## Background
A mattress maker covers foam and spring cores with a knitted tube, the stocking, before the outer cover goes on. Two people pull it over by hand, which is slow and hard on the back. The factory needs a gantry line that takes in bare cores, sheathes each one in stocking, seals and cuts the stocking behind it, and passes the core on. Ten lines a year will be built.

## Goals
- Cores 900 to 1,800 mm wide, 1,900 to 2,000 mm long, 150 to 250 mm thick, up to 100 kg.
- One core a minute.
- A new core width set on the line within one minute, without tools.
- Fresh stocking is made ready while the line runs; a refill stops the line for five minutes at most.
- The device that moves the core through the stocking bears 35 kg at its working end.

## Constraints
- Cores arrive 790 mm above the floor and leave at 850 mm, each within 10 mm.
- The stretched stocking pulls with up to 400 N on each side.
- Floor space 12.5 x 9.5 m, without the control cabinet and anything parked; 3.3 m of headroom; 7 t in all on a concrete floor.
- 400 V three-phase, 14 kW; air at 6 bar; IP54 in a dry, linty hall.
- Nothing raised may fall when power or air fails. Guards stand at least 1.8 m high.
- The maker builds special machines. It has welding, painting, turning, milling, sawing, laser cutting and folding in house, and buys castings, forgings, mouldings, extrusions, gears, heat treatment and plating from local suppliers.

# The design

## What the core and the stocking ask for

The stocking has to be held open while a limp 100 kg core goes through it. I gather it on two rows of cantilevered arms, send the core between the rows, and let it take the stocking along as it leaves the tips. The arms are 2,000 mm long, so that they hold a long pack of stocking.

The drive must bridge a gap. From the last drum of the infeed belt (y = 4,740) to the roller that draws the core out (y = 8,150) is 3,410 mm, and the core is only 2,000 mm long. Belts alone would leave it standing among the arms.

## Layout

| Choice | Taken | Rejected, and why |
|---|---|---|
| Bridging the gap | Pusher hung from the gantry, 3,400 mm travel | Pusher on the floor: it would stand in the next core's way |
| Getting behind the core | Pusher lifts 500 mm, 350 mm clear of a 250 mm core | Swinging it aside: 1.7 m tines need that room beside the line |
| Lift drive | Air cylinder, 2.5 s | Tr36 x 6 screw at 28 mm/s: 18 s |
| Gantry | Six posts, 2,470 mm apart | Four posts: 1.7 kN at mid-span bends a 100 x 100 x 4 beam 9 mm instead of 1.1 mm |
| Refilling | Separate loader and a hand cart | Gathering on the filler: the line stands still throughout |
| Access to the arm tips | Sealing portal and outfeed run 2,900 mm aside on floor rails | Fixed portal: only 80 mm lies between it and the tips |

A core rolls onto the table, and the left board pushes it against the right one. A folding belt lifts it from 792 to 1,063 mm and drives it on until its tail passes the raised pusher. The pusher comes down and takes it to the arm tips. There the nip roller and the outfeed belt draw it past the jaws.

## The pusher

Three free tines of 40 x 80 x 3 tube reach 1.7 m beyond their cross bar. The outer two run on into the frame. With 35 kg on one of them, its tube is bent most where it leaves the frame's sill: 343 N x 2.93 m = 1,005 N m, plus about 400 N m of own weight. Over 13 cm³ that is 108 N/mm², which S235 bears. On the lift guides the same load gives 343 N x 3.39 m = 1,160 N m, and the tines' own weight about doubles it. Blocks 335 mm apart on four rails then see about 1.7 kN each, against a 17.8 kN rating.

The tines pass between the upper and lower corner arms. The right tine runs outside the stocking for narrow cores and inside it for wide ones. In between it would run into the stocking's side.

## Seven arms, one motor

Each row has a fixed left arm, a moving right one and five between. Pinions of 30, 60 and 90 teeth on the middle arm roll on the fixed arm's rack and push the others, so the gaps close alike; only on the loader are two middle arms tied at a fixed distance. One gearmotor does this; six drives would have to be kept in step. The filler's opening goes from 1,980 to 620 mm, the loader's to 685 mm.

## Force needed, force available

Moving masses are estimates, to be weighed.

| Axis | Needs | Has |
|---|---|---|
| Pusher travel | 600 N friction + 405 kg with the core at 1 m/s² = 1,005 N, plus stocking drag | 80 N m / 0.056 m = 1,430 N |
| Pusher lift | 195 kg = 1,910 N | 3,100 N |
| Table rollers | 100 kg at 1 m/s² = 100 N, plus chain losses | 40 / 0.030 = 1,330 N |
| Left board | 0.6 x 1,000 = 600 N | 1,170 N |
| Right board | holds the left one's 1,680 N peak | 2,000 N, self-locking screw |
| Folding belt, tilt | 300 kg x 0.94 m + 100 kg x 1.0 m = 3,750 N m | 4,400 N m |
| Arm width | 200 N at twice the middle arm's travel = 400 N | 90 / 0.09 = 1,000 N |
| Upper row | 250 kg + 400 N = 2,850 N | 3,600 N on two jacks |
| Loader's portal | 330 kg at 1 m/s² = 330 N | 65 / 0.06 = 1,080 N |
| Outfeed, tilt | about 7,400 N m empty | 8,100 N m |
| Portal and outfeed, sideways | 1,400 kg x 0.02 = 275 N | 65 / 0.125 = 520 N |

Two belts on one cross shaft drive the trolley, so neither side lags. Two 63 mm cylinders close each jaw with 3,300 N; they get full pressure only when the switches report the jaws shut.

## Made ten times a year

Ten lines a year don't pay for casting or pressing tools. Weldments aren't milled after welding; only a few bores are reamed in line. Each profile rail lies on 1 to 5 mm of cast epoxy, which takes up the frames' error.

| Pieces | Material | Process and what it asks |
|---|---|---|
| Posts, beams, frames | S235 tube | sawn, drilled in jigs, welded, painted; closed tubes are vented |
| Plates, most lugs, column walls | S235 | laser-cut; open slots let shafts in sideways |
| Guards, shelves | S235 sheet | laser-cut, folded; inside radius one thickness |
| Arms and slides | stainless 304 | sawn or laser-cut, welded, passivated; no paint to rub off |
| Arm sleeves | ABS | cut from an extruded channel |
| Journals, roller heads | S355 | turned, welded into tubes |
| Drive shafts | C45 | turned, keyways milled |
| Side boards | phenolic laminate | sawn, countersunk |
| Cable trays | galvanised DX51D | laser-cut, folded |

Gearmotors, cylinders, rails, bearings, belts, racks, castors, the sealing bar and the fence are bought. Gearmotors on welded shafts ride on two rubber bushes, as those shafts don't run quite true.

## Cables, building and service

Four terminal boxes take power, signals and air from the cabinet. Energy chains lead to the trolley, the pusher, the right board and the outfeed; the loader's leads hang in a loop.

The floor trays and the table come first, then the folding belt, gantry, trolley, pusher and travel drive. Stations, floor rails, sealing portal and outfeed follow, then fence and wiring. The gantry's top frame bolts on at 1,910 mm. Slots give 12 mm of take-up on the table's drive chain and 20 mm on the conveyor belts.

## Check against the brief

- **Width 900 to 1,800 mm: missed.** Boards (870 to 2,170 mm) and arms cover it, but 1,300 to 1,450 mm can't be run because of the right tine. That excludes 1,400 mm mattresses. The right tine must be left out for good. The other two push narrower cores alone already, and reach 950 mm across from the core's left side, just past the middle of an 1,800 mm one; whether they keep wide cores straight has to be tested.
- **Length and thickness:** met. The table's rollers span 2,286 mm, the folding belt 2,105 mm. The arms leave about 290 mm; the pusher overlaps a 150 mm core by at least 45 mm.
- **100 kg core:** missed by the folding belt's grip, else to be tested on the line. Little more than a third of the core still lies on it when the tail passes the pusher: that grips with 0.6 x 360 = 216 N, while the rest drags with 0.6 x 640 = 384 N. The tines must be well over 1,000 - 720 = 280 mm shorter, and the photo eye that watches for the tail as much further back, so that more than half the core lies on the belt; whether the outfeed then still draws it off the arms has to be worked out. The drives above are sized for it, except that the outfeed's nose is only raised empty. Two sums stay open: pusher travel leaves only 425 N for the stocking's drag, which has to be measured, and the outfeed's tilt passes by under a tenth on an estimated mass. If either needs more, it must get a stronger drive.
- **One core a minute:** to be tested. All moves end to end take about 40 s, which leaves 20 s for sealing. Whether the bar welds and parts the buyer's knit in that time has to be tried.
- **Width change:** met on the line; the right board's full 1,300 mm takes 46 s. The stocking cart's right fork, though, is bolted over with a key for another stocking width, and needs clamping levers.
- **Refill in five minutes:** to be tested. The loader gathers fresh stocking with drives of its own while the line runs. On the filler the slack stocking is pushed over by hand.
- **35 kg at the working end:** met at rest, 108 of 235 N/mm² at the worst section; if every core brings that load, the life of the weld there has to be worked out. The loaded tine's end sinks up to about 26 mm.
- **Heights:** met, 792 and 848 mm, both 2 mm off with 10 allowed.
- **Stocking pull:** met by the width drive (400 of 1,000 N), the height drives (2,850 of 3,600 N) and the corner arms: 200 N x 1.69 m over 28 cm³ = 12 N/mm².
- **Space:** met, 11.3 x 8.3 m of 12.5 x 9.5 m, and 2.96 m high of 3.3 m.
- **7 t:** met by estimate; 5.5 t, or 6.3 t with nip frame, cart, floor rails and fence.
- **14 kW:** at the limit by estimate; motors of 6.3 kW draw about 9.6 kW, and sealing 4 kW. Only 0.4 kW is left for the controls, so the travel drive must stand still while the jaws heat. To be measured.
- **6 bar:** met; the cylinder forces in the table are about 70% of the full push or pull at 6 bar.
- **IP54:** to be tested on the wired line.
- **Nothing falls:** missed for the lower jaw. Its cylinders have no check valves, so it sinks up to 177 mm if the air fails while it is shut. Both need check valves with manual release; freeing a caught hand without air has to be tested. Check valves in the cylinder ports hold the other raised loads, and self-locking screws hold the upper arm rows; both are to be tested. The pusher's lift has no brake or mechanical lock. It needs a spring-closed rod clamp for well over 1,910 N, for which the bridge must rise: with the pusher up, hardly any bare rod is left.
- **Guards:** height met, 2.1 m of 1.8 m. The panels start 215 mm above the floor, but over 180 mm a body gets through (ISO 13857): they must hang 40 mm lower. Their 47 mm mesh also asks for 850 mm to moving parts, but the right board and the loader's portal come within about 300 mm: it must be 40 mm or finer.

The model that follows has none of these changes yet, and all of them hold up its release.

design.py (build123d, millimetres) builds the pieces and their assembly, and ends with product, the parts list, where each made piece names the folder of its shop programs. Its other words: bodies: what moves as one, the first standing still; joins: how the copies of a body hold; joints: a tree, each at 0 in the pose drawn; stops: copies that meet at the end of a range; loops: pins that close a linkage; couples: gears, screws, belts and cables; cables: drawn only; order: each copy with the way it comes from, and how far; show: about six seconds of the product at work; stands: false if it is held, hung or bolted down; mounted: what a wall, door or bench holds; beside: lies by the product; carries: the load of its use; yearly: how many are made in a year; spec: the ratings, loads, sizes and flows of such a product; drives: what moves each axis; tools: tool points with their payload. Part 1 of 8:

FILE: design.py
import math
from collections import defaultdict, namedtuple
from contextlib import contextmanager

from build123d import *


# x runs across the line, y along the flow from the front posts, z up from the floor.
X, Y, Z = Vector(1, 0, 0), Vector(0, 1, 0), Vector(0, 0, 1)
SIDES = (-1, 1)
Tube = namedtuple("Tube", "wide high wall")
Bar = namedtuple("Bar", "long wide thick")

# ---- Fasteners. Set screws, and bolts in the ends of shafts, go in with thread locker
CLEAR = {3: 3.4, 4: 4.5, 5: 5.5, 6: 6.6, 8: 9, 10: 11, 12: 13.5, 14: 15.5, 16: 17.5, 20: 22}
COARSE = {4: 5, 5: 6}  # clearance holes in a long row
THREAD_PITCH = {3: 0.5, 4: 0.7, 5: 0.8, 6: 1, 8: 1.25, 10: 1.5, 12: 1.75, 16: 2, 20: 2.5}
CAP_HEAD = {3: (5.5, 3, 2.5), 4: (7, 4, 3), 5: (8.5, 5, 4), 6: (10, 6, 5), 8: (13, 8, 6), 10: (16, 10, 8), 12: (18, 12, 10)}  # across, high, key
HEX_HEAD = {8: (13, 5.3), 10: (16, 6.4), 12: (18, 7.5), 14: (21, 8.8), 16: (24, 10)}  # across flats, high
BUTTON_HEAD = {4: (7.6, 2.2, 2.5), 6: (10.5, 3.3, 4), 8: (14, 4.4, 5)}
SUNK_HEAD = {5: (11.2, 3.1, 3)}
LOCK_RING = {12: (17, 3.6), 20: (28, 6)}  # across and high, on top of the nut
WASHER = {10: (10.5, 20, 2), 12: (13, 24, 2.5)}
NUT = {6: (10, 5.2), 8: (13, 6.8), 10: (16, 8.4), 12: (18, 10.8), 14: (21, 12.8), 16: (24, 14.8), 20: (30, 18)}
VENT = 6  # lets the air out of a tube that is welded shut
LEAD_IN = 1
CORNER = 5

# ---- Profile rail, size 20. No weldment is machined: each rail is laid on a bed of epoxy, lined up
# to a straightedge and to its fellow, and screwed tight when the bed has set
RAIL_W, RAIL_H, RAIL_WAIST, RAIL_TRACK = 20, 17.5, 14.6, (7, 12)
RAIL_HOLE, RAIL_SINK_D, RAIL_SINK, RAIL_PITCH = 6, 9.5, 8.5, 60
LIGHT_RAIL, MEDIUM_RAIL = 4, 2  # by its load, a rail has a screw in every fourth, every second or every hole; plugs close all the holes
BLOCK_L, BLOCK_W, BLOCK_H, BLOCK_GAP, BLOCK_PLAY, BLOCK_TAP = 77.5, 44, 30, 4.6, 0.04, 8
BLOCK_HOLES = [(a * 18, b * 16) for a in SIDES for b in SIDES]  # along and across the rail
GUIDE_PLATE = 10  # every plate that a block is screwed to
RAIL_BED = 3  # 1 to 5 as cast, so two facing rails take up 4 either way
GUIDE_H = RAIL_BED + BLOCK_H

# ---- Shaft ends: 30 h7 with a DIN 6885 key 8 x 7
JOURNAL, JOURNAL_FIT = 30, 29.98
KEY = Bar(40, 8, 7)
KEY_FLOOR, KEYWAY_TOP = 11, 18.3
SHAFT_CLEAR = 46
END_WASHER_D, END_WASHER_T, END_TAP = 40, 5, 26

# ---- Oval flange bearing UCFL206; one of its two grub screws is drawn
FLANGE_L, FLANGE_W, FLANGE_T, FLANGE_BOLTS, FLANGE_HOLE, FLANGE_HUB = 148, 80, 14, 117, 16, 31
INSERT_D, INSERT_Z, RACE_D, RACE_Z = 39.7, (2, 40), 48, (12, 24)
GRUB_L, GRUB_Z = 6, 35.5
WALL_PLATE, THRUST_PLATE = 12, 20  # plates that carry a flange bearing or a gearmotor, and those tapped for a lead screw's bearing

# ---- Hollow-shaft gearmotor, frame 80: output along z from its mounting face, motor along y.
# Its spiroid worm meshes on the face of the wheel, inside its rim, which leaves room for the 30 bore in so small a case
GEAR_D, GEAR_L, GEAR_MID = 110, 124, 66
WORM_OFFSET, WORM_D, WORM_Y = 40, 64, (-50, 85)
SLEEVE_D, SLEEVE_Z, WHEEL_D, WHEEL_Z = 45, (2, 126), 96, (50, 82)
TORQUE_ARM = Bar(98, 84, 10)
ARM_HOLES = [(80, -25), (80, 25)]
BUSH_D, BUSH_L, BUSH_SLEEVE, BUSH_EAR, STANDOFF = 20, 16, 14, 6, 5  # on a welded shaft it rides free of its plate, and two rubber bushes take the torque
MOTOR_D, MOTOR_CORE, MOTOR_Y, MOTOR_FINS, FIN_T = 150, 130, (125, 290), 24, 4
COWL_L, BRAKE_COWL_L = 90, 200
MOTOR_BOX = Bar(98, 98, 50)
GEAR_KEY_Z = 63

# ---- ISO 15552 cylinders
Iso = namedtuple("Iso", "bore stroke square body cap holes screw collar nose rod neck thread thread_l port")
REAR_COLLAR, PORT_DEPTH = 4, 9
PIVOT_D, EYE_D, EYE_W = 16, 42, 21  # swivel eye MP6 and rod eye ISO 8139, for bore 63
ELBOW, CHECK_H = Bar(34, 20, 26), 44
REED = Bar(30, 6, 8)
HOSE, GLAND_D, GLAND_L = 8, 15, 16

# ---- Small bought parts
BUFFER_D, BUFFER_L, BUFFER_STUD = 40, 30, 20
SENSOR_D, SENSOR_L, SENSOR_NOSE, SENSOR_NUT = 12, 50, 8, (17, 4)
FOOT_D, FOOT_H, FOOT_STUD = 50, 14, 90
EARTH_TAB, EARTH_HOLE, TERMINAL_D, TERMINAL_T, TERMINAL_BARREL = Bar(40, 20, 6), 28, 11, 1, (7, 10, 26)  # barrel: across, from, to
DOWEL_D, DOWEL_L, CROSS_PIN_D, CROSS_PIN_L = 12, 24, 6, 35
Link = namedtuple("Link", "wide high wall pitch window")

# ---- Roller table
TABLE_X, TABLE_YS = 85, (110, 2476)  # its middle, and its legs' rows
TABLE_Y = sum(TABLE_YS) / 2
LEG, LEG_X, LEG_Z, LEG_PLUG_T = Tube(40, 40, 3), 1165, (50, 660), 12
TABLE_INNER_X, TABLE_INNER_Y = 2 * LEG_X - LEG.wide, TABLE_YS[1] - TABLE_YS[0] - LEG.high
END_BEAM, RAIL_BEAM, RAIL_BEAM_L = Tube(40, 80, 3), Tube(40, 70, 5), 2410
END_BEAM_Z, BOARD_RAIL_Z = LEG_Z[1] - END_BEAM.high / 2, LEG_Z[1] + RAIL_BEAM.high / 2
TIE, LOW_TIE_Z, LONG_TIE_Z = Tube(40, 60, 3), 198, 430
SPINE, SPINE_L = Tube(90, 50, 3), 2526
TABLE_DUCT, TABLE_DUCT_X = Tube(80, 40, 2), -1085
LEDGE, LEDGE_L, LEDGE_X, LEDGE_OUT = Tube(60, 25, 3), 2080, 100, 25
SIDE_RAIL_X, SIDE_RAIL_H, SIDE_RAIL_LIP, SIDE_RAIL_T = 1170, 140, 34, 4
GUARD_X, GUARD_T, GUARD_SCREW_X, GUARD_PITCH = (-62, 28), 2, 20, 550  # a hood and a trough shut the chains in, x from the side rail's web
GUARD_L, GUARD_SKIRT, GUARD_NOTCH, GUARD_GAP, GUARD_SLOT = 2370, 69, 64, 0.5, 4
TROUGH_Z, TROUGH_SLOT = (-78, -6), (27, 136)  # from the side rail's top; the slot lets the drive chain through

# ---- Rollers with 6202 bearings and twin sprockets 08B, 14 teeth
CHAIN_PITCH, CHAIN_ROLLER, CHAIN_PLATE_H, CHAIN_INSIDE, CHAIN_OUTSIDE = 12.7, 8.51, 11.8, 7.75, 17  # ISO 606; the joining link stands 3.9 further out
TEETH, TOOTH_W, TOOTH_TIP_D, TOOTH_SEAT, TOOTH_FLANK, SPROCKET_HUB = 14, 7, 61.5, 4.35, 25, 42
SPROCKET_R = CHAIN_PITCH / 2 / math.sin(math.pi / TEETH)
ROLLERS, ROLLER_LINKS, ROLLER_Z, ROLLER_D, ROLLER_WALL = 21, 9, 762, 60, 2
ROLLER_YS = [TABLE_Y + (k - (ROLLERS - 1) / 2) * ROLLER_LINKS * CHAIN_PITCH for k in range(ROLLERS)]
BEARING_BORE, BEARING_D, BEARING_W, BEARING_SPLIT = 15, 35, 11, 21.4
BEARING_SEAT, BEARING_PIN = 34.99, 14.99  # M7 for the ring that turns, g6 for the one that stands
PIN_COLLAR_D, PIN_COLLAR, PIN_SEAT, PIN_FLATS, END_FLOAT = 20, 9.5, 13.5, 17, 0.5  # the float is at each end
HEAD_BORE, HEAD_RIM, HEAD_SPIGOT_D, HEAD_SPIGOT = 30, 5, 55.8, 20
DRIVE_HEAD_L, TOOTH_ROWS = 48, (3.5, 29.5)  # from the head's outer face
HEAD_X = SIDE_RAIL_X - PIN_COLLAR - END_FLOAT
ROLLER_X = (HEAD_RIM - HEAD_X, HEAD_X - DRIVE_HEAD_L)
DRIVE_LINKS, DRIVE_SLOPE, DRIVE_FACE_X = 20, 42, 1120  # the gearmotor's chain to the last roller
DRIVE_Y = ROLLER_YS[-1] - DRIVE_LINKS * CHAIN_PITCH * math.cos(math.radians(DRIVE_SLOPE))
DRIVE_Z = ROLLER_Z - DRIVE_LINKS * CHAIN_PITCH * math.sin(math.radians(DRIVE_SLOPE))
DRIVE_OVERHANG = HEAD_X - DRIVE_FACE_X
GEAR_PLATE_W, GEAR_PLATE_DROP, CHAIN_TAKE_UP = 120, 102, 12
DRIVE_GUARD_Z, DRIVE_GUARD_SCREWS = (-133, -110), (-42, 93)  # its flange and its floor, from the side rail's foot; y from the drive's axis
TABLE_EYE_X, TABLE_EYE_Z = -685, 705  # looks up between the last two rollers
EARTH_Z = 330

# ---- Side boards on their T-plates; x runs inward from the plate's leg
# The right board is set to the core's width, 870 to 1,950; the left one pushes the core against it, in line with the filler's fixed arm
BOARD_LEG_X = {-1: -982, 1: 942}
BOARD_STROKE = {-1: 160, 1: 1300}
BOARD_RAIL_X, BOARD_RAIL_L = -20, 2170
BOARD_BLOCKS = (-72, 72)
T_BAR_Z, T_BAR_END, T_LEG_W, T_LEG_Z, T_GUSSET, T_ARM_X, T_ARM_Z, T_THROAT = (662, 738), 110, 80, 360, 32, (-251, -203), 987, 40
T_CABLE_HOLE, T_CABLE_Z = 20, 645
BOARD_T, BOARD_H, BOARD_Z = 12, 170, 900
BOARD_L = TABLE_YS[1] - TABLE_YS[0] + RAIL_BEAM.wide + 2 * GUIDE_H
BOARD_SCREW_PITCH, BOARD_SCREW_Z = 400, -45
BACKING, BACKING_HOLES, PLUG_T = Tube(35, 150, 5), (-48, 0, 48), 10
BACKING_X = T_ARM_X[1] - BOARD_T - BACKING.wide / 2
BOARD_TIE, BOARD_TIE_Z, BOARD_TIE_HOLES = Tube(40, 80, 5), 402, (-22, 22)
BOARD_EYE_Y, BOARD_EYE_HOLE = 1100, 16
PUSH_Z, LUG_W, LUG_T, LUG_TOP, PUSH_YS = 505, 90, 10, 50, {s: TABLE_Y - s * 150 for s in SIDES}  # both boards' drives lie under the rollers
PLATE_REACH, LUG_REACH = LEG_Z[1] - END_BEAM.high - PUSH_Z, PUSH_Z - BOARD_TIE_Z - BOARD_TIE.high / 2
PLATE_GUSSET, PLATE_GUSSET_T, PLATE_GUSSET_DROP = 55, 8, 32  # either side of a cylinder's plate
BOARD_CYLINDER = Iso(63, BOARD_STROKE[-1], 75, 121, 37, 56.5, 8, 45, 29, 20, 37, 16, 32, 16.66)
CYLINDER_FACE_X = BOARD_LEG_X[-1] + LUG_T / 2 + BOARD_CYLINDER.neck + BOARD_CYLINDER.stroke
SCREW_D, SCREW_LEAD, SCREW_MOTOR_X, SCREW_BEARING_X = 36, 6, -450, 1080  # Tr36 x 6: it locks itself, and its shoulders take the thrust
SCREW_SPAN = SCREW_BEARING_X - SCREW_MOTOR_X
NUT_D, NUT_L, NUT_FLANGE_D, NUT_FLANGE_T, NUT_HOLES = 45, 50, 80, 12, (-31, 31)
ISLAND_SHIFT = 550  # from a cylinder to its valve
BOARD_LINK, BOARD_CHAIN_X, BOARD_CHAIN_R = Link(22, 16, 3, 36, 18), (245, 1080), 24
CHAIN_BRACKET, CHAIN_BRACKET_X, CHAIN_BRACKET_HOLES = Bar(32, 30, 5), 35, (-5, 5)  # behind the T-plate, for the chain's moving end

# ---- Gantry
POST, POST_X, POST_PITCH, GANTRY_H = Tube(100, 100, 4), 1450, 2470, 2400
POST_YS = [POST.high / 2 + k * POST_PITCH for k in range(3)]
POST_FOOT, ANCHOR = Bar(170, 110, 10), 14
SPLICE, SPLICE_Z, SPLICE_BORE = Bar(180, 116, 12), 1910, 60
SPLICE_HOLES = [(a * 36, b * 72) for a in SIDES for b in SIDES]
CAP_T = 6
CLEAT, CLEAT_Z = Bar(190, 70, 15), 195
BEAM_Z = 2315
BEAM_TOP, BEAM_X = BEAM_Z + POST.high / 2, POST_X - POST.wide / 2
SEAT, TRAVEL_RAIL_Z, TRAVEL_RAIL_Y = Bar(4320, 40, 12), 2300, 2295
TRAVEL, OVERRUN = 3400, 10
BUFFER_X, BUFFER_Z, STOP_LUG, BUFFER_PAD_T = 1353, 2345, Bar(70, 40, 30), 10
FRONT_DUCT, FRONT_DUCT_L, FRONT_DUCT_Z, FRONT_DUCT_PITCH, FRONT_DUCT_HOLE = Tube(20, 40, 1.5), 2370, 2297, 125, 10
TRUNK_W, TRUNK_H, TRUNK_T, TRUNK_L, TRUNK_Y, TRUNK_SLOT, TRUNK_PITCH = 90, 60, 1.5, 1330, 775, (45, 16), 90
TRUNK_BOSS, TRUNK_SLOT_Z = 20, -18  # it hangs on three bosses, and the beam is its lid
SHELF_L, SHELF_Y, SHELF_X, SHELF_RISE, SHELF_T = 2300, 3755, (-130, 50), 38, 4  # x from its web
SHELF_WEB_X = POST_X - 30
EYE_ARM, EYE_ARM_Z, EYE_DIP = Bar(90, 30, 5), 1340, 30
STRAP, STRAP_HOLES, GANTRY_BOX_Z = Bar(400, 40, 8), (-180, 180), 1300  # carries a terminal box
BUTTON_PLATE, BUTTON_HOLES, BUTTON_Z = Bar(120, 70, 8), (-48, 48), 1400

# ---- Travel drive: two HTD 8M belts on pulleys of 44 teeth
SHAFT_Y, SHAFT_Z, SHAFT_TUBE_D, SHAFT_TUBE_WALL, SHAFT_TUBE_X = -20, 2474, 50, 5, 1065
COLLAR_L, SPIGOT_D, SPIGOT_L = 20, 39.8, 40
BEARING_PLATE_X, BEARING_PLATE_Y, BEARING_PLATE_Z, JOURNAL_SLOT = 1185, (-70, 85), (2320, 2556), 34
PULLEY_TEETH, PULLEY_D, PULLEY_W, PULLEY_RIM_D, PULLEY_RIM, PULLEY_HUB, PULLEY_L, PULLEY_GROOVE = 44, 111, 32, 124, 2, 70, 59.5, 5
BELT_X, BELT_W, BELT_T = 1120, 25, 3.5
IDLER_PLATE_X, IDLER_PLATE_H, IDLER_SLOT, IDLER_SLEEVE_D, IDLER_SLEEVE_L = 1165, 150, 30, 30, 70
JACK_LUG, JACK_X = Bar(36, 30, 10), 1153

# ---- Trolley
TROLLEY_BEAM, TROLLEY_YS, TROLLEY_Z = Tube(60, 100, 4), (290, 890), 2340
TROLLEY_Y = sum(TROLLEY_YS) / 2
TROLLEY_TOP, TROLLEY_BOTTOM = TROLLEY_Z + TROLLEY_BEAM.high / 2, TROLLEY_Z - TROLLEY_BEAM.high / 2
TROLLEY_X = BEAM_X - SEAT.thick - GUIDE_H - GUIDE_PLATE
TROLLEY_END_L, TROLLEY_END_Z, TROLLEY_BLOCKS = 880, (2270, 2396), (-385, 385)
HANGER_TUBE, HANGER_TIE, HANGER_TIE_Z = Tube(60, 60, 4), Tube(30, 40, 2), 2075
HANGER_Z, HANGER_BLOCKS, GUSSET_W, GUSSET_T, GUSSET_KNEE = 1750, (1800, 2135), (35, 60), 10, 1900
BRIDGE, BRIDGE_Z, BRIDGE_POST = Bar(660, 60, 30), 2510, 50
CLAMP, CLAMP_CAP_T = Bar(100, 60, 25), 8
CLAMP_HOLES = [(a * 21, b * 36) for a in SIDES for b in SIDES]
DRIVER, DRIVER_X, DRIVER_END = Bar(180, 50, 10), 1273, 20
BIG_LINK = Link(68, 35, 8, 50, 28)
TRAVEL_CHAIN_X, TRAVEL_CHAIN_Y, TRAVEL_CHAIN_R, CHAIN_FOOT = 1337, (2640, 3380), 65, 60

# ---- Hanging frame
FRAME_X, FRAME_Z, FRAME_HALF, LIFT = -190, 1205, 730, 500
SILL, FORK, FRAME_FRONT, FORK_END, NOSE_Y = Tube(50, 80, 3), Tube(40, 80, 3), 130, 2280, 3980
NOSE_BAR_L, NOSE_PAD_L = 400, 100  # three free tines push; the right one passes outside the stocking of a core under 1,300, and inside from 1,450
FORK_X = {s: FRAME_X + s * (FRAME_HALF + (SILL.wide + FORK.wide) / 2) for s in SIDES}
UPRIGHT, UPRIGHT_TOP, UPRIGHT_YS = Tube(50, 80, 5), 2176, (TROLLEY_Y - 420, TROLLEY_Y + 420)
FRAME_TOP, FRAME_INNER = FRAME_Z + SILL.high / 2, 2 * FRAME_HALF - SILL.wide
SILL_L = UPRIGHT_YS[1] - UPRIGHT_YS[0] + UPRIGHT.high
TOP_BAR, TOP_BAR_Z, MID_BAR_Z = Tube(50, 60, 4), 2082, 1738
LIFT_RAIL_L, LIFT_RAIL_Z = 920, 1715
HANGER_X = FRAME_HALF + UPRIGHT.wide / 2 + GUIDE_H
LIFT_CYLINDER = Iso(100, LIFT, 112, 138, 48, 89, 10, 55, 38, 25, 51, 20, 40, 20.96)
CYLINDER_BASE = Bar(170, 130, 15)
LIFT_FACE_Z = FRAME_TOP + CYLINDER_BASE.thick + LIFT_CYLINDER.body + LIFT
ROD_SHOULDER_Z = LIFT_FACE_Z + LIFT_CYLINDER.neck + LIFT
EXTENSION_D, EXTENSION_TAP, EXTENSION_STUD, EXTENSION_THREAD, EXTENSION_TIP = 35, 46, 190, 70, 14
SPANNER_HOLE, SPANNER_HOLE_Z = 5, -9  # for a hook spanner
PANEL, PANEL_X = Bar(205, 190, 5), 205
JUNCTION, JUNCTION_AT, JUNCTION_HOLES, JUNCTION_LID, JUNCTION_LUG = Bar(100, 90, 55), (-10, 55), (-56, 56), 10, 4  # x and z on the panel
VALVE, VALVE_AT, VALVE_HOLES, VALVE_COIL = Bar(110, 65, 35), (0, 168), (-30, 30), 28
VALVE_OUTLETS, JUNCTION_GLANDS = (-45, -15, 15, 45), (-32, -16, 16, 32)
FRAME_DUCT, FRAME_DUCT_L, FRAME_DUCT_X = Tube(30, 25, 2), 450, 215
LIFT_CHAIN_X, LIFT_CHAIN_Z, LIFT_CHAIN_TAIL = 282, 1735, 85
LIFT_CHAIN_YS = (UPRIGHT_YS[0] + TOP_BAR.wide / 2, TROLLEY_YS[0] + TROLLEY_BEAM.wide / 2)  # the faces that its two ends are screwed to

# ---- Folding belt
DRUM_D, DRUM_WALL, DRUM_HALF, DRUM_COLLAR, DRUM_YS, DRUM_Z = 120, 4, 1100, 20, (2635, 4740), 1000
DECK_Y, DECK_X, DECK_BAND, DECK_NOSE = sum(DRUM_YS) / 2, 1165, (-42, 57), 78
DECK_BELT_W, DECK_BELT_T, TAKE_UP = 2240, 3, 20
TAKE_UP_LUG, TAKE_UP_X, TAKE_UP_Y, TAKE_UP_SCREW = Bar(30, 18, 10), 7.5, FLANGE_L / 2 + 25, 35  # a screw pushes the nose bearing by its ear
V_GUIDE, V_GUIDE_X, V_GUIDE_PLAY = (10, 5.6, 6), 1112, 1  # K10, under both edges: foot, tip, height; it runs against the journals' bevels
BELT_MOTOR_LEAN = 13  # the gearmotor hangs under the band
DECK_EYE_Y = 4020  # sees that a core's tail is past the nose
BED, BED_TUBE, BED_PITCH, BED_STRIP = Bar(2200, 1900, 2), Tube(40, 60, 3), 550, (20, 6)
DECK_HOLES, DECK_HOLE_PITCH = 12, 200
YOKE, YOKE_YS, YOKE_Z, YOKE_ROOM, YOKE_LAP = Tube(60, 80, 4), (2760, 4560), 854, 100, 25
CLEVIS, CLEVIS_REACH, CLEVIS_TIP, CLEVIS_GAP = Bar(65, 60, 10), 40, 25, 22
PIVOT_FIT, PIVOT_HEAD, PIVOT_THREAD, DECK_EYE_T = 15.95, (24, 6), (12, 20), 20  # the washer covers the thread's run-out
FOLD, FOLD_X, FOLD_BASE = 8.5, 1000, Tube(60, 60, 4)  # the cylinders' stroke ends it, with the belt's nose just under the rollers' top
FOLD_PIVOT_Y, FOLD_PIN_Y = [y + YOKE.wide / 2 + CLEVIS_REACH for y in YOKE_YS[::-1]]
FOLD_CYLINDER, FOLD_EYES = BOARD_CYLINDER._replace(stroke=250), (32, 64)
FOLD_BASE_TOP = LEG_Z[0] + FOLD_BASE.high
FOLD_SPAN = FOLD_CYLINDER.body + FOLD_CYLINDER.neck + 2 * FOLD_CYLINDER.stroke + sum(FOLD_EYES)
FOLD_LEAN = math.degrees(math.acos((YOKE_Z - FOLD_BASE_TOP - CLEVIS_REACH) / FOLD_SPAN))
FOLD_FOOT_Y = FOLD_PIN_Y + FOLD_SPAN * math.sin(math.radians(FOLD_LEAN))
FOLD_BASE_L, FOLD_BASE_Y, FOLD_FEET = 1800, 3850, (-860, 860)

# ---- Stocking stations. Their own coordinates: x across from the middle, y along the arms from the columns' backs
FILLER_AT, LOADER_AT = (35, 5180, 0), (2950, 4280, 0)  # the loader stands square to the line, beside it
COLUMN_X, COLUMN_Y, COLUMN_H, COLUMN_T = (1240, 1376), 520, 1778, 8
COLUMN_TUBE, KNEE_Z, TOE_Y, TOE_H, STATION_PAD = Tube(120, 60, 2.5), 465, 1320, 30, Bar(160, 120, 10)
HEADER, STATION_SILL, STATION_SILL_Z = Tube(100, 240, 4), Tube(100, 100, 3), 150
STATION_BOX_Z = 600
COLUMN_HOLE, COLUMN_HOLES = 25, [(150, 975), (205, 1055), (240, 1205), (285, 1000)]
TRANSFER_W, TRANSFER_YS, TRANSFER_Z, TRANSFER_T, TRANSFER_LIP = 2000, (-375, 195), 1061, 4, 36  # carries the core from the belt to the arms
ROW_Z = (1000, 1420)  # the outer faces of the lower and the upper arms
ARM_X, ARM_SHUT, ARM_DROP = 1040, 120, 150  # the corner arms when open, and the pitch when closed; the upper row drops to take the stocking on, and rises to stretch it
Arms = namedtuple("Arms", "pitch twin closed dropped")  # twin: the middle arm's neighbour is tied to it so far away; closed, dropped: how the middle arm and the upper row stand
ARMS = {"filler": Arms(ARM_X / 3, 0, 0, 0), "loader": Arms((2 * ARM_X - 185) / 5, 185, 225, 65)}
ARM_CLOSE = ARM_X - 3 * ARM_SHUT
INNER_ARM, CORNER_ARM, ARM_Y, ARM_TIP_T = Tube(110, 60, 2), Tube(100, 120, 2), (200, 2200), 8
ARM_L = ARM_Y[1] - ARM_Y[0] - ARM_TIP_T
ROOT_SLOPE, ROOT_CAP_T = 30, 2  # the arms' roots are capped wedges: they lead a core in that sags, or is up to 100 aside
SLEEVE_L, SLEEVE_FLOOR, SLEEVE_WALL, SLEEVE_PLAY, SLEEVE_PITCH = 1660, 12, (4, 30), 0.5, 300  # each arm is bonded into a black channel, on which the stocking slides; its screws are only hand-tight
TIP_BORE, TIP_HOLES, TIP_Z, ACCESS = 22, (-32, 32), 30, 11

# A row: z = 0 on the arms' outer face, z toward the core. The left corner arm is fixed, and the opening goes from 1,980 to 620.
# The middle arm carries three pinions, which roll on the fixed arm's rack and push the other five, so that all gaps close alike
ROW_BEAM, ROW_BEAM_YS, ROW_Y = Tube(60, 100, 5), (150, 480), 315
ROW_RAIL_Z, ROW_X = -GUIDE_PLATE - GUIDE_H, COLUMN_X[0] - GUIDE_H - GUIDE_PLATE
ROW_RAIL_L, ROW_RAIL_X = 2160, 110
SLIDE, PAD_L, PAD_TAP = Bar(400, 110, GUIDE_PLATE), 60, 12
OUTRIGGER, OUTRIGGER_END = 110, 40  # the moving corner arm has a second block on each rail, against the stocking's sideways pull
CHEEK_Y, CHEEK_Z, CHEEK_BLOCKS = (110, 520), (-330, -40), (-90, -290)
CHEEK_DOWELS = [s * (BLOCK_W + DOWEL_D) / 2 for s in SIDES]  # either side of each block, where they take the row's pitching moment
PINION_R, PINION_W, PINION_TOP = 30, 20, -22  # module 2: 30, 60 and 90 teeth
RACK_W, RACK_T, RACK_PLAY, RACK_ENDS, RACK_HOLES, RACK_LUG = 18, 18, 0.2, (20, 30), (-15, 15), (60, 18)
RACK_SHIFT, RACK_WINDOW = 25, 28  # with the arms closed, the longest rack reaches through its cheek into the hollow column
RACK_GUIDE_T, RACK_GUIDE_PLAY, RACK_GUIDE_LIFT, RACK_GUIDE_SCREW = 20, 0.3, 4, 119  # greased; it holds the racks in mesh
PINION_COLLAR, LONG_KEY, PINION_NAMES = 16, 56, {1: "Small", 2: "Medium", 3: "Large"}
ROW_MOTOR_Z, ROW_PLATE_L, ROW_PLATE_W = PINION_TOP - 3 * PINION_W - PINION_COLLAR, 260, 150
HEIGHT_RAIL_L, HEIGHT_RAIL_Z = 460, 1535
JACK_SCREW_X, JACK_PLATE_Z, JACK_NUT_Z, JACK_PLATE_Y = 1150, 500, -70, (-200, 100)
JACK_THREAD_L, CABLE_ARM = 990, Bar(150, 40, 10)
JACK_SCREW_Y = ROW_BEAM_YS[1] + ROW_BEAM.wide / 2 + LUG_REACH

# ---- Carriers
CORE_Z = sum(ROW_Z) / 2
CARRIER, CARRIER_END_W, CARRIER_END_Z, CARRIER_BLOCKS = Tube(60, 100, 5), 80, (-56, 240), (80, 200)
PRESS_CYLINDER = BOARD_CYLINDER._replace(stroke=180, neck=110)
TOP_CYLINDER = BOARD_CYLINDER._replace(stroke=400)  # long enough to follow the upper row down
TOP_CYLINDER_OUT = PRESS_CYLINDER.neck - TOP_CYLINDER.neck

# ---- The loader's portal: its two rollers gather the stocking on the arms
TRACK, TRACK_X, TRACK_Y, TRACK_TOP, TRACK_LEG, TRACK_LEG_YS = Tube(80, 120, 5), 600, (560, 2300), 340, Tube(80, 80, 4), (930, 2130)
PORTAL_Y, PORTAL_RANGE, PORTAL_X = 860, (-10, 1130), 1330
PORTAL_POST, PORTAL_BEAM, SHOE, SHOE_BLOCKS = Tube(80, 80, 5), Tube(80, 100, 4), Bar(400, 160, GUIDE_PLATE), (-160, 160)
SHOE_GUSSET = Bar(150, 70, 10)
PORTAL_FOOT = TRACK_TOP + GUIDE_H + SHOE.thick
PORTAL_TOP = 2 * CORE_Z - PORTAL_FOOT + PORTAL_BEAM.high - LUG_T
TRACK_RAIL_L, TRACK_RAIL_Y, TRACK_LUG_Z, TRACK_STOP_ROOT = 1560, PORTAL_Y + sum(PORTAL_RANGE) / 2, 328, 50
TRACK_RACK, TRACK_RACK_PITCH, TRACK_RACK_SCREW, TRACK_LEDGE = Bar(1240, 26, 30), 200, 9, 20  # module 3, bolted onto a ledge behind its teeth' roots
TRACK_PINION_R, TRACK_PINION_HUB = 60, 45
TRACK_MOTOR_Y = -(PORTAL_BEAM.wide + ROW_PLATE_L) / 2
TRACK_RACK_Z = PORTAL_FOOT + WALL_PLATE - PINION_COLLAR - 3 * PINION_W  # its underside
TRACK_DUCT_X, TRACK_DUCT_Z, TRACK_DUCT_L = -285, 300, 1200
SENSOR_POST, SENSOR_POST_X, SENSOR_FOOT, SENSOR_FOOT_HOLES = Bar(250, 16, 16), 45, Bar(100, 40, 6), (-38, 38)
LAGGING_D, LAGGING_L, LAGGING_SQUEEZE, GATHER_Y = 160, 2100, 5, 150  # each valve's two regulators balance the carrier's weight, and leave 400 N between roller and row
GATHER_Z = (ROW_Z[1] - ROW_Z[0]) / 2 + SLEEVE_FLOOR + LAGGING_D / 2 + PRESS_CYLINDER.stroke - LAGGING_SQUEEZE  # z from the middle plane
GATHER_X, GATHER_HALF = -95, 1060  # the rollers lie toward the fixed arm, and leave their gearmotors room inside the post
SMALL_MOTOR_D, SMALL_MOTOR_CORE, SMALL_MOTOR_Y, SMALL_COWL_L, SMALL_MOTOR_BOX, GRILLE = 124, 104, (85, 205), 60, Bar(80, 80, 40), (84, 36, 4)  # frame 63
PACK_EYE, PACK_EYE_X = Bar(170, 44, 50), -285  # it looks down from the top beam, and measures how thick the gathered stocking lies
GATHER_FACE_Z = CORE_Z - PORTAL_FOOT
GATHER_BEAM_Z = GATHER_FACE_Z - PRESS_CYLINDER.neck - CARRIER.high / 2
GATHER_CYLINDER_X, GATHER_CYLINDER_Y = 1100, -PORTAL_BEAM.wide / 2 - PLATE_REACH
CARRIER_RAIL_L, CARRIER_RAIL_Z = 1380, 1240
ROLLER_PLATE_Y, ROLLER_PLATE_Z, PORTAL_ISLAND_Z, PORTAL_ARM_Z = (-40, 80), (-50, 100), {-1: 950, 1: 1650}, 1950
SYNC_D, SYNC_R, SYNC_Z, SYNC_HUB, SYNC_LUG_X, SYNC_LUG_R = 20, 24, 70, 36, 1240, 25  # a shaft along each carrier keeps it level: module 2, 24 teeth, on a rack behind each post
SYNC_X, SYNC_Y = PORTAL_X + PORTAL_POST.wide / 2, -PORTAL_POST.high / 2 - RACK_W - RACK_PLAY - SYNC_R
SYNC_RACK_L, SYNC_RACK_ZS, SYNC_RACK_HOLES = 500, (700, 1680), (-235, 235)  # screwed beyond the pinion's travel
SYNC_BUSH_D, SYNC_FLANGE_D, SYNC_FLANGE_T, SET_COLLAR_D, SET_COLLAR_L, SET_COLLAR_PLAY = 23, 30, 1.5, 32, 14, 0.2
FLOOR_GUIDE, FLOOR_GUIDE_T, FLOOR_GUIDE_X, FLOOR_GUIDE_Y, FLOOR_GUIDE_FLARE = Bar(410, 95, 70), 4, 628, 2190, 11  # long: each of its two legs

# ---- Stocking cart, in a station's coordinates with y from the arms' tips. It straddles the loader's floor guides, and its four prongs dock
# in the corner arms' tips with the upper row down. The rollers strip the gathered stocking off the arms onto the prongs. With the sealing portal
# and the conveyor run aside, it docks at the filler, where the slack stocking is pushed over by hand. It stands parked beside the loader
CART_AT, CART_TUBE, CART_X, CART_YS, CART_BEAM_L = (7300, 6400, 0), Tube(60, 60, 3), 800, (180, 830), 2320
CART_UPRIGHT, CART_HOLES, CART_SETTING, CART_SKID, CART_SKID_Z, CART_PLAY = Tube(100, 60, 3), 25, 19, Bar(710, 50, 6), 25, 2  # the right upright is bolted where the stocking's width asks
CART_STRIP_W, CART_STRIP_T = 40, 10
PRONG_TIP_T, PILOT_D, PILOT_L, PILOT_TIP = 12, 20, 45, 8

# ---- Sealing portal and mobile conveyor are tied together, and run across the line on four flat rails, which the cart can cross
FLOOR_RAIL, FLOOR_RAIL_X, FLOOR_RAIL_PITCH, FLOOR_RAIL_SINK = Bar(5780, 50, 10), 1450, 700, 18
MOBILE_RANGE = (-10, 2900)
CASTOR_D, CASTOR_W, CASTOR_H, CASTOR_AXLE, CASTOR_CHEEK, CASTOR_TRAIL = 160, 50, 200, 20, Bar(76, 44, 6), 45
CASTOR_PLATE, CASTOR_HEAD_T, CASTOR_HOLES = Bar(140, 110, 12), 9, [(a * 52.5, b * 40) for a in SIDES for b in SIDES]
CASTOR_TOP = FLOOR_RAIL.thick + CASTOR_H + CASTOR_PLATE.thick
JOINT_PAD, JOINT_FLANGE_T, JOINT_HOLES = Bar(220, 60, 20), 12, (-92, 92)  # where two weldments are screwed together
TOW_X = 500

# ---- Sealing portal
SEAL_Y, BOGIE, BOGIE_L, BOGIE_WHEELS = 2280, Tube(160, 80, 4), 530, (150, 465)
SEAL_FOOT_Z = CASTOR_TOP + BOGIE.high
COLUMN_DUCT, COLUMN_DUCT_Z, COLUMN_DUCT_HOLE = Tube(60, 110, 2), 1215, 20
UNIT_BOX, UNIT_BOX_AT, UNIT_BOX_T, UNIT_BOX_RIM = Bar(390, 350, 200), (215, 1578), 1.5, 18  # y and z of its middle
UNIT_BOX_HOLES, UNIT_GLANDS, UNIT_GLAND = [(135, s * 150) for s in SIDES], (-120, -60, 0, 60, 120), (24, 11, 30)  # gland: across, bore, long
CONTROLLER, CONTROLLER_X, CONTROLLER_YS, CONTROLLER_HOLES, CONTROLLER_FAN = Bar(130, 200, 150), -40, (-55, 105), (-108, 108), (84, -50)  # fan: across, x
BOX_SHELF, BOX_SHELF_T, BOX_SHELF_Y, BOX_SHELF_Z, BOX_SHELF_SLOT = Bar(630, 325, 50), 4, 235, 372, (270, 50)
CARRY_Z, REST_YS = 1055, (130, 470)  # a tube before the jaws and one behind them carry the core 22 above the open bar
SEAL_BAR, SEAL_FOOT, SEAL_PAD_T, SEAL_BAR_PITCH, SEAL_SCREW_Y = Bar(2200, 20, 30), (50, 6), 6, 500, 17  # a T, screwed through its foot
SEAL_BAR_SLOT = 6  # the bars grow when they are warm
SEAL_CYLINDER_X, JAW_RAIL_L = 610, 1060  # pushed there, a beam stays straight within 0.1 under an even load
EDGE, EDGE_LEAD, EDGE_WEB, EDGE_SCREW_Z = Bar(2200, 15, 30), 10, 3, -20  # a safety edge runs ahead of the upper bar on both sides
JAW_CYLINDER = BOARD_CYLINDER._replace(stroke=180)
JAW_TRAVEL = JAW_CYLINDER.stroke - 3  # the bars meet with stroke in hand, and press with 3,300 N
JAW_Z = SEAL_BAR.thick + CARRIER.high / 2 + JAW_TRAVEL
JAW_FACE_Z = JAW_Z + LUG_T + JAW_CYLINDER.neck
JAW_CYLINDER_Y = ROW_Y - CARRIER.wide / 2 - LUG_REACH
SEAL_BEAM_Y = JAW_CYLINDER_Y - PLATE_REACH - HEADER.wide / 2
SEAL_BOX, SEAL_BOX_Z, SEAL_BOX_HOLES = Bar(545, 580, 300), 680, [(a * 170, b * 290) for a in SIDES for b in SIDES]

# ---- Mobile conveyor: a chassis, a cradle that tilts on it with a keel slung below, and a belt deck. x from the table's middle
OUT_TUBE, OUT_X = Tube(60, 80, 3), 1270
OUT_INNER = OUT_X - OUT_TUBE.wide / 2
CHASSIS_Z, CHASSIS_YS, CHASSIS_DUCT, CHASSIS_DUCT_YS = 318, (8235, 10735), Tube(40, 70, 1.5), (8475, 10210)
CHASSIS_FOOT, CHASSIS_TOP = CHASSIS_Z - OUT_TUBE.high / 2, CHASSIS_Z + OUT_TUBE.high / 2
WHEEL_YS, AXLE_X, WHEEL_TREAD_D, WHEEL_TREAD_W, WHEEL_WEB, WHEEL_TYRE = (8545, 10465), 950, 250, 40, 14, 20
AXLE_HALF, AXLE_Z = (WHEEL_YS[1] - WHEEL_YS[0]) / 2 - BELT_X + SHAFT_TUBE_X, FLOOR_RAIL.thick + WHEEL_TREAD_D / 2
CHASSIS_CROSS_YS = [y + e * (BEARING_PLATE_X - BELT_X - OUT_TUBE.wide / 2) for e, y in zip(SIDES, WHEEL_YS)]
WHEEL_PLATE_W, WHEEL_PLATE_Z = 160, (-50, 210)
GUIDE_ARM_X, GUIDE_ARM_T, GUIDE_PAD, GUIDE_PAD_Z, GUIDE_ROLLER_X = 800, 10, Bar(130, 60, 15), 21, 770  # two pairs of eccentric rollers are set to the rear rail's edges
GUIDE_ROLLER_D, GUIDE_ROLLER_W, GUIDE_ROLLER_RACE, GUIDE_ECCENTRIC, GUIDE_STUD, GUIDE_PLAY = 35, 18, (22, 26), 20, (16, 33), 0.1
GUIDE_ROLLER_Y = (FLOOR_RAIL.wide + GUIDE_ROLLER_D) / 2 + GUIDE_PLAY
RAIL_END, RAIL_END_TOP = Bar(150, 100, 20), 40  # carries a buffer
MOBILE_CHAIN_Y, MOBILE_CHAIN_X, MOBILE_CHAIN_RUN, CHAIN_ARM, CHAIN_ARM_HOLES, CHAIN_TRAYS = 10700, -500, 450, Bar(260, 50, 10), (-17, 17), 3  # x: its moving end
CRADLE_Z, CRADLE_YS, CRADLE_CROSS = 622, (8040, 10770), 106  # its cross tubes lie so far inside the drums
CRADLE_FOOT, CRADLE_TOP = CRADLE_Z - OUT_TUBE.high / 2, CRADLE_Z + OUT_TUBE.high / 2
KEEL, KEEL_Z, KEEL_YS, KEEL_CROSS_YS, KEEL_HANGER_W = Tube(40, 80, 3), 455, (8475, 10745), (9680, 10250), 30
LINK_W, LINK_T, LINK_LEAN, LINKS = 40, 10, 90, ((9065, -1), (9990, 1))  # each link's upper bolt, and the way it leans
LINK_ACCESS = 18  # a screw's head goes through a tube's far wall, and bears on the near one
KEEL_X = OUT_INNER - LINK_T - KEEL.wide / 2
OUT_DRUM_YS, OUT_DRUM_Z, OUT_BED_L, OUT_BED_PITCH = (8150, 10660), 785, 1140, 500  # the bed is two sheets
OUT_DECK_Y, OUT_CENTRES = sum(OUT_DRUM_YS) / 2, OUT_DRUM_YS[1] - OUT_DRUM_YS[0]
COVER, COVER_T, COVER_Y, COVER_POST, COVER_POSTS, COVER_SCREW_Z = Bar(2280, 112, 135), 2, 9595, Bar(100, 110, 10), (-950, -550, 550, 1060), 750
OUT_MOTOR_AT, TENSION_AT = (9535, 555), (9830, 580)  # y and z; an HTD 8M belt on pulleys of 40 teeth drives the rear drum
OUT_PULLEY_TEETH, OUT_PULLEY_D, OUT_PULLEY_RIM_D, OUT_PULLEY_GRUB_Z = 40, 100.5, 108, 48
OUT_MOTOR_X = KEEL_X - KEEL.wide / 2 - WALL_PLATE
OUT_PULLEY_X = OUT_MOTOR_X + PINION_COLLAR
OUT_BELT_X = OUT_PULLEY_X + PULLEY_RIM + PULLEY_W / 2
TENSION_D, TENSION_STUD, TENSION_LUG_W, TENSION_SLOT = 60, (12, 30), 50, 24

# Two cylinders raise the nose to the level of the arms; lowered, the cradle lies on two buffers
TILT, TILT_X, TILT_LEAN, TILT_SPARE, TILT_REST_Y = 5.1, 1150, 14, 5, 8617
TILT_CYLINDER, TILT_EYES = Iso(80, 200, 93, 128, 43, 72, 10, 45, 35, 25, 46, 20, 40, 16.66), (36, 77)
TILT_Z, TILT_PIN_Y = CRADLE_FOOT - CLEVIS_REACH, OUT_DRUM_YS[0] + CRADLE_CROSS
TILT_SPAN = TILT_CYLINDER.body + TILT_CYLINDER.stroke + TILT_CYLINDER.neck + TILT_SPARE + sum(TILT_EYES)
TILT_FOOT_Y, TILT_FOOT_Z = TILT_PIN_Y + TILT_SPAN * math.sin(math.radians(TILT_LEAN)), TILT_Z - TILT_SPAN * math.cos(math.radians(TILT_LEAN))
TILT_ISLAND_X, NIP_ISLAND_X = 150, -250

# ---- The tall frame on the cradle's nose. Its roller presses the core onto the belt with 1,000 N, so that the belt draws core and stocking
# off the arms and on past the jaws when the pusher has stopped
NIP_Y, NIP_POST, NIP_HEAD, NIP_TOP, NIP_BEAM = OUT_DRUM_YS[0], Tube(60, 140, 4), Tube(80, 100, 3), 1645, Tube(60, 100, 3)
NIP_FOOT = CRADLE_TOP + JOINT_PAD.thick + JOINT_FLANGE_T
NIP_CYLINDER, NIP_CYLINDER_X = TOP_CYLINDER._replace(neck=PRESS_CYLINDER.neck), 950
NIP_CYLINDER_Y, NIP_FACE_Z = NIP_Y - NIP_BEAM.wide / 2 - LUG_REACH, NIP_TOP - 2 * NIP_HEAD.wall
NIP_BEAM_Z, NIP_DROP = NIP_FACE_Z - NIP_CYLINDER.neck - NIP_BEAM.high / 2, 140
NIP_RAIL_L, NIP_RAIL_Z = 640, 1135

# ---- Fence and floor tray
FENCE_PITCH, SHORT_PANEL = 1370, 1000
FENCE_RUNS = {  # first post, way out, panels, stop button
    "infeed": ((-2220, -90), -X, [FENCE_PITCH] * 5, True),
    "right": ((1970, 6140), X, [FENCE_PITCH] * 3 + [SHORT_PANEL], False),
    "front corner": ((1945, 940), X.rotate(Axis.Z, -22), [SHORT_PANEL], False),
    "front": ((3490, 1060), -Y, [FENCE_PITCH], False),
    "loader": ((5840, 2360), -Y, [FENCE_PITCH, FENCE_PITCH, SHORT_PANEL], True),
    "loader right": ((4120, 6170), -Y, [SHORT_PANEL] * 2, False)}
FENCE_POST, FENCE_H, FENCE_FOOT = Tube(50, 50, 2), 2160, Bar(130, 60, 6)
PANEL_Z, PANEL_RIM, PANEL_GAP, MESH, WIRE = (215, 2125), 25, 5, 50, 3
FENCE_LUG, FENCE_LUG_ZS, FENCE_SCREW = Bar(45, 30, 3), (500, 1900), 14
TRAY, TRAY_T, TRAY_X, TRAY_Y, TRAYS, TRAY_SLOT, TRAY_PITCH = Bar(1460, 100, 80), 1.5, -1620, 5600, 3, (60, 12), 150
TRAY_GAP, TRAY_JOINT = 2, (20, 55)  # a joint's hole, from the end and above the floor
RAISED_TRAY_Y, RAISED_TRAYS, STAND, STAND_T = 2370, 2, Bar(205, 60, 80), 4
RAMP_RUN, RAMP_EAR = TRAY_Y - RAISED_TRAY_Y - RAISED_TRAYS * (TRAY.long + TRAY_GAP), (60, 12)
RAMP_SLOPE, RAMP_L = math.degrees(math.atan2(STAND.long, RAMP_RUN)), math.hypot(STAND.long, RAMP_RUN)
FLOOR_DUCT, FLOOR_DUCT_L, FLOOR_DUCT_AT = Tube(200, 60, 1), 2000, (4000, 5975)  # beside the loader, for the cables that come from the cabinet
CROSS_TRAY_X, CROSS_TRAY_Y, CHAIN_TRAY_X = -1360, 2720, -1560  # left ends of the trays under the belt's nose and behind the mobile conveyor

# ---- Wiring; the control cabinet stands apart and is left out
BOX, BOX_LID, BOX_LUG, GLAND_PITCH, GLAND_ROW = Bar(300, 200, 80), 12, 4, 24, 260
INLET, INLET_FLANGE, INLET_WALL, INLET_KEY, INLET_PITCH = Bar(118, 43, 29), 140, 4, 8, 8  # size 24 B
POWER_PINS, SIGNAL_PINS = (2.5, 12, 2), (1.6, 12, 3)  # across, columns, rows; a third of the signal pins are drawn
INLET_X, INLET_HOLES = -25, [(a * 65, b * 17.5) for a in SIDES for b in SIDES]
AIR_THREAD, AIR_HEX, AIR_NIPPLE, AIR_BORE = 20.96, (24, 8), (12, 28), 7.2  # G1/2, for a DN 7.2 quick coupling
BUTTON_BOX, MUSHROOM = Bar(72, 68, 56), (40, 26)
SCANNER, SCANNER_Z, SEAL_SCANNER_Z, SEAL_BUTTON_Z = Bar(72, 90, 100), 245, 500, 880
BOX_POST_AT, BOX_POST_H = (3050, 10920), 820  # at the fixed end of the conveyor's energy chain
POWER, SIGNAL, LEAD, EARTH = 10, 7, 4, 5  # outside diameters of 4 x 1.5 with brake and encoder pairs, of the fieldbus, of sensor leads and of 6 mm2
TRAY_Z, LANE, TRAY_LANE, PLUGGED = 14, 14, 11, 2


# ---------------------------------------------------------------- features that many pieces share
def row(length, pitch, margin=20):
    """Evenly spaced places along a length, about its middle."""
    count = int((length - 2 * margin) // pitch) + 1
    return [(k - (count - 1) / 2) * pitch for k in range(count)]


def rail_screws(length, every=1):
    holes = row(length, RAIL_PITCH)
    return holes[(len(holes) - 1) % every // 2::every]

def box_tube(plane, size):
    """Section of a cold-formed rectangular tube."""
    with BuildSketch(plane) as section:
        RectangleRounded(size.wide, size.high, 2 * size.wall)
        RectangleRounded(size.wide - 2 * size.wall, size.high - 2 * size.wall, size.wall, mode=Mode.SUBTRACT)
    return section.sketch


def ring(plane, d, bore=0):
    with BuildSketch(plane) as section:
        Circle(d / 2)
        if bore:
            Circle(bore / 2, mode=Mode.SUBTRACT)
    return section.sketch


def hexagon(plane, across_flats):
    with BuildSketch(plane) as section:
        RegularPolygon(across_flats / 2, 6, major_radius=False)
    return section.sketch


def outline(plane, points, radius=0, rounded=None):
    """A polygon; the corners listed in rounded, or all, get the radius."""
    with BuildSketch(plane) as shape:
        area = sum(a[0] * b[1] - a[1] * b[0] for a, b in zip(points, [*points[1:], points[0]]))
        Polygon(*(points if area > 0 else points[::-1]), align=None)
        if radius:
            spots = [Vector(points[k]) for k in rounded or range(len(points))]
            fillet([v for v in shape.vertices() if any((Vector(v) - s).length < 0.001 for s in spots)], radius)
    return shape.sketch


def rectangle(plane, us, vs, radius=0, rounded=None):
    return outline(plane, [(us[0], vs[0]), (us[1], vs[0]), (us[1], vs[1]), (us[0], vs[1])], radius, rounded)


def slot(plane, centres, width, angle=0):
    with BuildSketch(plane) as shape:
        SlotCenterToCenter(centres, width, rotation=angle)
    return shape.sketch


def loop(plane, centres, inside, thick):
    """Section of a belt that lies round two equal wheels."""
    with BuildSketch(plane) as shape:
        SlotCenterToCenter(centres, inside + 2 * thick)
        SlotCenterToCenter(centres, inside, mode=Mode.SUBTRACT)
    return shape.sketch


def wrap(wheels, out):
    """The outline of a belt, out beyond wheels that are given anticlockwise as (centre, radius)."""
    runs = []
    for (a, ra), (b, rb) in zip(wheels, [*wheels[1:], wheels[0]]):
        normal = (b - a).normalized().rotate(Axis.Z, -math.degrees(math.acos((ra - rb) / (b - a).length)))
        runs.append((a + normal * (ra + out), b + normal * (rb + out)))
    with BuildSketch() as shape:
        with BuildLine():
            for (start, end), (following, _) in zip(runs, [*runs[1:], runs[0]]):
                Line(start, end)
                TangentArc(end, following, tangent=end - start)
        make_face()
    return shape.sketch


def folded(plane, points, thick):
    """Section of a sheet that is bent along a middle line, with an inside radius of one thickness."""
    with BuildSketch(plane) as section:
        with BuildLine():
            FilletPolyline(*points, radius=1.5 * thick)
            offset(amount=thick / 2, side=Side.BOTH, closed=True)
        make_face()
        for end, inner in ((points[0], points[1]), (points[-1], points[-2])):
            way = Vector(end) - Vector(inner)
            with Locations(Location(end, math.degrees(math.atan2(way.Y, way.X)))):
                Rectangle(thick, 2 * thick, align=(Align.MIN, Align.CENTER), mode=Mode.SUBTRACT)
    return section.sketch


def drill(d, points, way, depth, mode=Mode.SUBTRACT):
    """Holes that start at the points and run along way."""
    with Locations(*[Plane(p, z_dir=way).location for p in points]):
        Cylinder(d / 2, depth, align=(Align.CENTER, Align.CENTER, Align.MIN), mode=mode)


def boss(d, points, way, height):
    drill(d, points, way, height, Mode.ADD)


def block(xs, ys, zs, mode=Mode.ADD):
    with Locations((sum(xs) / 2, sum(ys) / 2, sum(zs) / 2)):
        Box(xs[1] - xs[0], ys[1] - ys[0], zs[1] - zs[0], mode=mode)


def root_plane(size, corner):
    """The mitre at an arm's root: an inner arm rises toward the core, a corner arm widens toward +x."""
    slope, lean = math.cos(math.radians(ROOT_SLOPE)), math.sin(math.radians(ROOT_SLOPE))
    if corner:
        return Plane((-size.wide / 2, 0, size.high / 2), x_dir=(lean, slope, 0), z_dir=(slope, -lean, 0))
    return Plane((0, 0, 0), x_dir=(0, slope, lean), z_dir=(0, -lean, slope))


def about(size, middle=0):
    return middle - size / 2, middle + size / 2


def vent(size, x=0, y=0):
    """A vent in the underside of a lying tube."""
    drill(VENT, [(x, y, -size.high / 2)], Z, size.wall)


def key_seat(z, length=KEY.long):
    """A round-ended keyway in a journal along z, open toward +x."""
    extrude(slot(Plane.YZ.offset(KEY_FLOOR).shift_origin((KEY_FLOOR, 0, z)), length - KEY.wide, KEY.wide, 90), KEY.thick, mode=Mode.SUBTRACT)


def keyed_bore(zs):
    drill(JOURNAL, [(0, 0, zs[0])], Z, zs[1] - zs[0])
    block((0, KEYWAY_TOP), about(KEY.wide), zs, Mode.SUBTRACT)


def chain_strand(link, start, way, length):
    """A straight run of energy chain, its width along x: two side bands and a crossbar on each link."""
    with Locations(Plane(start, x_dir=X, z_dir=way).location):
        Box(link.wide, link.high, length, align=(Align.CENTER, Align.CENTER, Align.MIN))
        Box(link.wide - 2 * link.wall, link.high - link.wall, length, align=(Align.CENTER, Align.CENTER, Align.MIN), mode=Mode.SUBTRACT)
        with Locations(*[(0, 0, length / 2 + s) for s in row(length, link.pitch, link.pitch)]):
            Box(link.wide - 2 * link.wall, link.high, link.window, mode=Mode.SUBTRACT)


def chain_bend(link, centre, toward, radius):
    """Half a turn of energy chain about x."""
    plane = Plane(centre, x_dir=toward, z_dir=X)
    with BuildPart() as bend:
        extrude(ring(plane, 2 * radius + link.high, 2 * radius - link.high), link.wide / 2, both=True)
        extrude(ring(plane, 2 * radius + link.high - link.wall, 2 * radius - link.high + link.wall), link.wide / 2 - link.wall, both=True, mode=Mode.SUBTRACT)
        with Locations(plane.location), PolarLocations(radius, 4, -67.5, 180):
            Box(2 * link.high, link.window, link.wide - 2 * link.wall, mode=Mode.SUBTRACT)
        split(bisect_by=Plane(centre, z_dir=toward))
    return bend.part


# ---------------------------------------------------------------- standard parts
def make_cap_screw(d, length):
    across, high, key = CAP_HEAD[d]
    with BuildPart() as screw:
        boss(d, [(0, 0, 0)], -Z, length)
        boss(across, [(0, 0, 0)], Z, high)
        extrude(hexagon(Plane.XY.offset(high), key), -high / 2, mode=Mode.SUBTRACT)
    return screw.part


def make_button_screw(d, length):
    across, high, key = BUTTON_HEAD[d]
    with BuildPart() as screw:
        revolve(outline(Plane.XZ, [(0, -length), (d / 2, -length), (d / 2, 0), (across / 2, 0), (across / 2, high / 4), (key * 0.7, high), (0, high)]), Axis.Z)
        extrude(hexagon(Plane.XY.offset(high), key), -high / 2, mode=Mode.SUBTRACT)
    return screw.part


def make_sunk_screw(d, length):
    across, high, key = SUNK_HEAD[d]
    with BuildPart() as screw:
        revolve(outline(Plane.XZ, [(0, -length), (d / 2, -length), (d / 2, -high), (across / 2, 0), (0, 0)]), Axis.Z)
        extrude(hexagon(Plane.XY, key), -high / 2, mode=Mode.SUBTRACT)
    return screw.part


def make_set_screw(d, length):
    with BuildPart() as screw:
        boss(d, [(0, 0, 0)], -Z, length)
        extrude(hexagon(Plane.XY, d / 2), -length / 2, mode=Mode.SUBTRACT)
    return screw.part


def make_bolt(d, length):
    across, high = HEX_HEAD[d]
    with BuildPart() as bolt:
        boss(d, [(0, 0, 0)], -Z, length)
        extrude(hexagon(Plane.XY, across), high)
    return bolt.part


def make_nut(d):
    across, high = NUT[d]
    with BuildPart() as nut:
        extrude(hexagon(Plane.XY, across), high)
        drill(d, [(0, 0, 0)], Z, high)
    return nut.part


def make_lock_nut(d):
    across, high = LOCK_RING[d]
    with BuildPart() as nut:
        add(make_nut(d))
        extrude(ring(Plane.XY.offset(NUT[d][1]), across, d), high)
    return nut.part


def make_washer(d):
    bore, across, thick = WASHER[d]
    with BuildPart() as washer:
        extrude(ring(Plane.XY, across, bore), thick)
    return washer.part


def make_rod_nut():
    return make_nut(16)


def make_dowel(d, length):
    with BuildPart() as dowel:
        boss(d, [(0, 0, 0)], Z, length)
        chamfer(dowel.edges().filter_by(GeomType.CIRCLE), d / 10)
    return dowel.part


def make_key(length=KEY.long):
    with BuildPart() as key:
        extrude(slot(Plane.YZ.offset(KEY_FLOOR), length - KEY.wide, KEY.wide, 90), KEY.thick)
    return key.part


def make_end_washer():
    with BuildPart() as washer:
        extrude(ring(Plane.XY, END_WASHER_D, CLEAR[10]), END_WASHER_T)
    return washer.part


def make_rail_bed(length):
    """A strip of foam tape keeps it off the line of screws."""
    with BuildPart() as bed:
        block(about(length), about(RAIL_W), (0, RAIL_BED))
        block(about(2 * rail_screws(length)[-1] + RAIL_SINK_D), about(RAIL_HOLE), (0, RAIL_BED), Mode.SUBTRACT)
    return bed.part


def make_rail(length, every=1):
    """Origin under its bed; the plugged holes between every so many aren't drawn"""
    with BuildPart() as rail, Locations((0, 0, RAIL_BED)):
        block(about(length), about(RAIL_W), (0, RAIL_H))
        for side in SIDES:
            block(about(length), sorted((side * RAIL_WAIST / 2, side * RAIL_W / 2)), RAIL_TRACK, Mode.SUBTRACT)
        holes = [(x, 0, RAIL_H) for x in rail_screws(length, every)]
        drill(RAIL_HOLE, holes, -Z, RAIL_H)
        drill(RAIL_SINK_D, holes, -Z, RAIL_SINK)
    return rail.part


def make_guide_block():
    """Origin under its rail's bed."""
    with BuildPart() as carriage, Locations((0, 0, RAIL_BED)):
        block(about(BLOCK_L), about(BLOCK_W), (BLOCK_GAP, BLOCK_H))
        block(about(BLOCK_L), about(RAIL_WAIST + 2 * BLOCK_PLAY), (0, RAIL_H), Mode.SUBTRACT)
        for zs in ((0, RAIL_TRACK[0] + BLOCK_PLAY), (RAIL_TRACK[1] - BLOCK_PLAY, RAIL_H + BLOCK_PLAY)):
            block(about(BLOCK_L), about(RAIL_W + 2 * BLOCK_PLAY), zs, Mode.SUBTRACT)
        drill(5, [(a, b, BLOCK_H) for a, b in BLOCK_HOLES], -Z, BLOCK_TAP)
    return carriage.part


def make_flange_bearing():
    ear = FLANGE_L - FLANGE_BOLTS
    half = [(FLANGE_BOLTS / 2, ear / 2), (FLANGE_W / 5, FLANGE_W * 0.45), (-FLANGE_W / 5, FLANGE_W * 0.45), (-FLANGE_BOLTS / 2, ear / 2)]
    with BuildPart() as housing:
        extrude(slot(Plane.XY, FLANGE_BOLTS, ear), FLANGE_T)
        extrude(outline(Plane.XY, [*half, *[(-x, -y) for x, y in half]]), FLANGE_T)
        boss(FLANGE_W, [(0, 0, 0)], Z, FLANGE_HUB)
        fillet(housing.edges().group_by(Axis.Z)[-1], CORNER)
        drill(INSERT_D + 0.5, [(0, 0, 0)], Z, FLANGE_HUB)
        drill(RACE_D + 0.08, [(0, 0, RACE_Z[0] - 0.04)], Z, RACE_Z[1] - RACE_Z[0] + 0.08)
        drill(FLANGE_HOLE, [(s * FLANGE_BOLTS / 2, 0, 0) for s in SIDES], Z, FLANGE_T)
    return housing.part


def make_bearing_insert():
    with BuildPart() as insert:
        boss(INSERT_D, [(0, 0, INSERT_Z[0])], Z, INSERT_Z[1] - INSERT_Z[0])
        boss(RACE_D, [(0, 0, RACE_Z[0])], Z, RACE_Z[1] - RACE_Z[0])
        drill(JOURNAL, [(0, 0, 0)], Z, INSERT_Z[1])
        drill(6, [(0, 0, GRUB_Z)], Y, INSERT_D)
    return insert.part
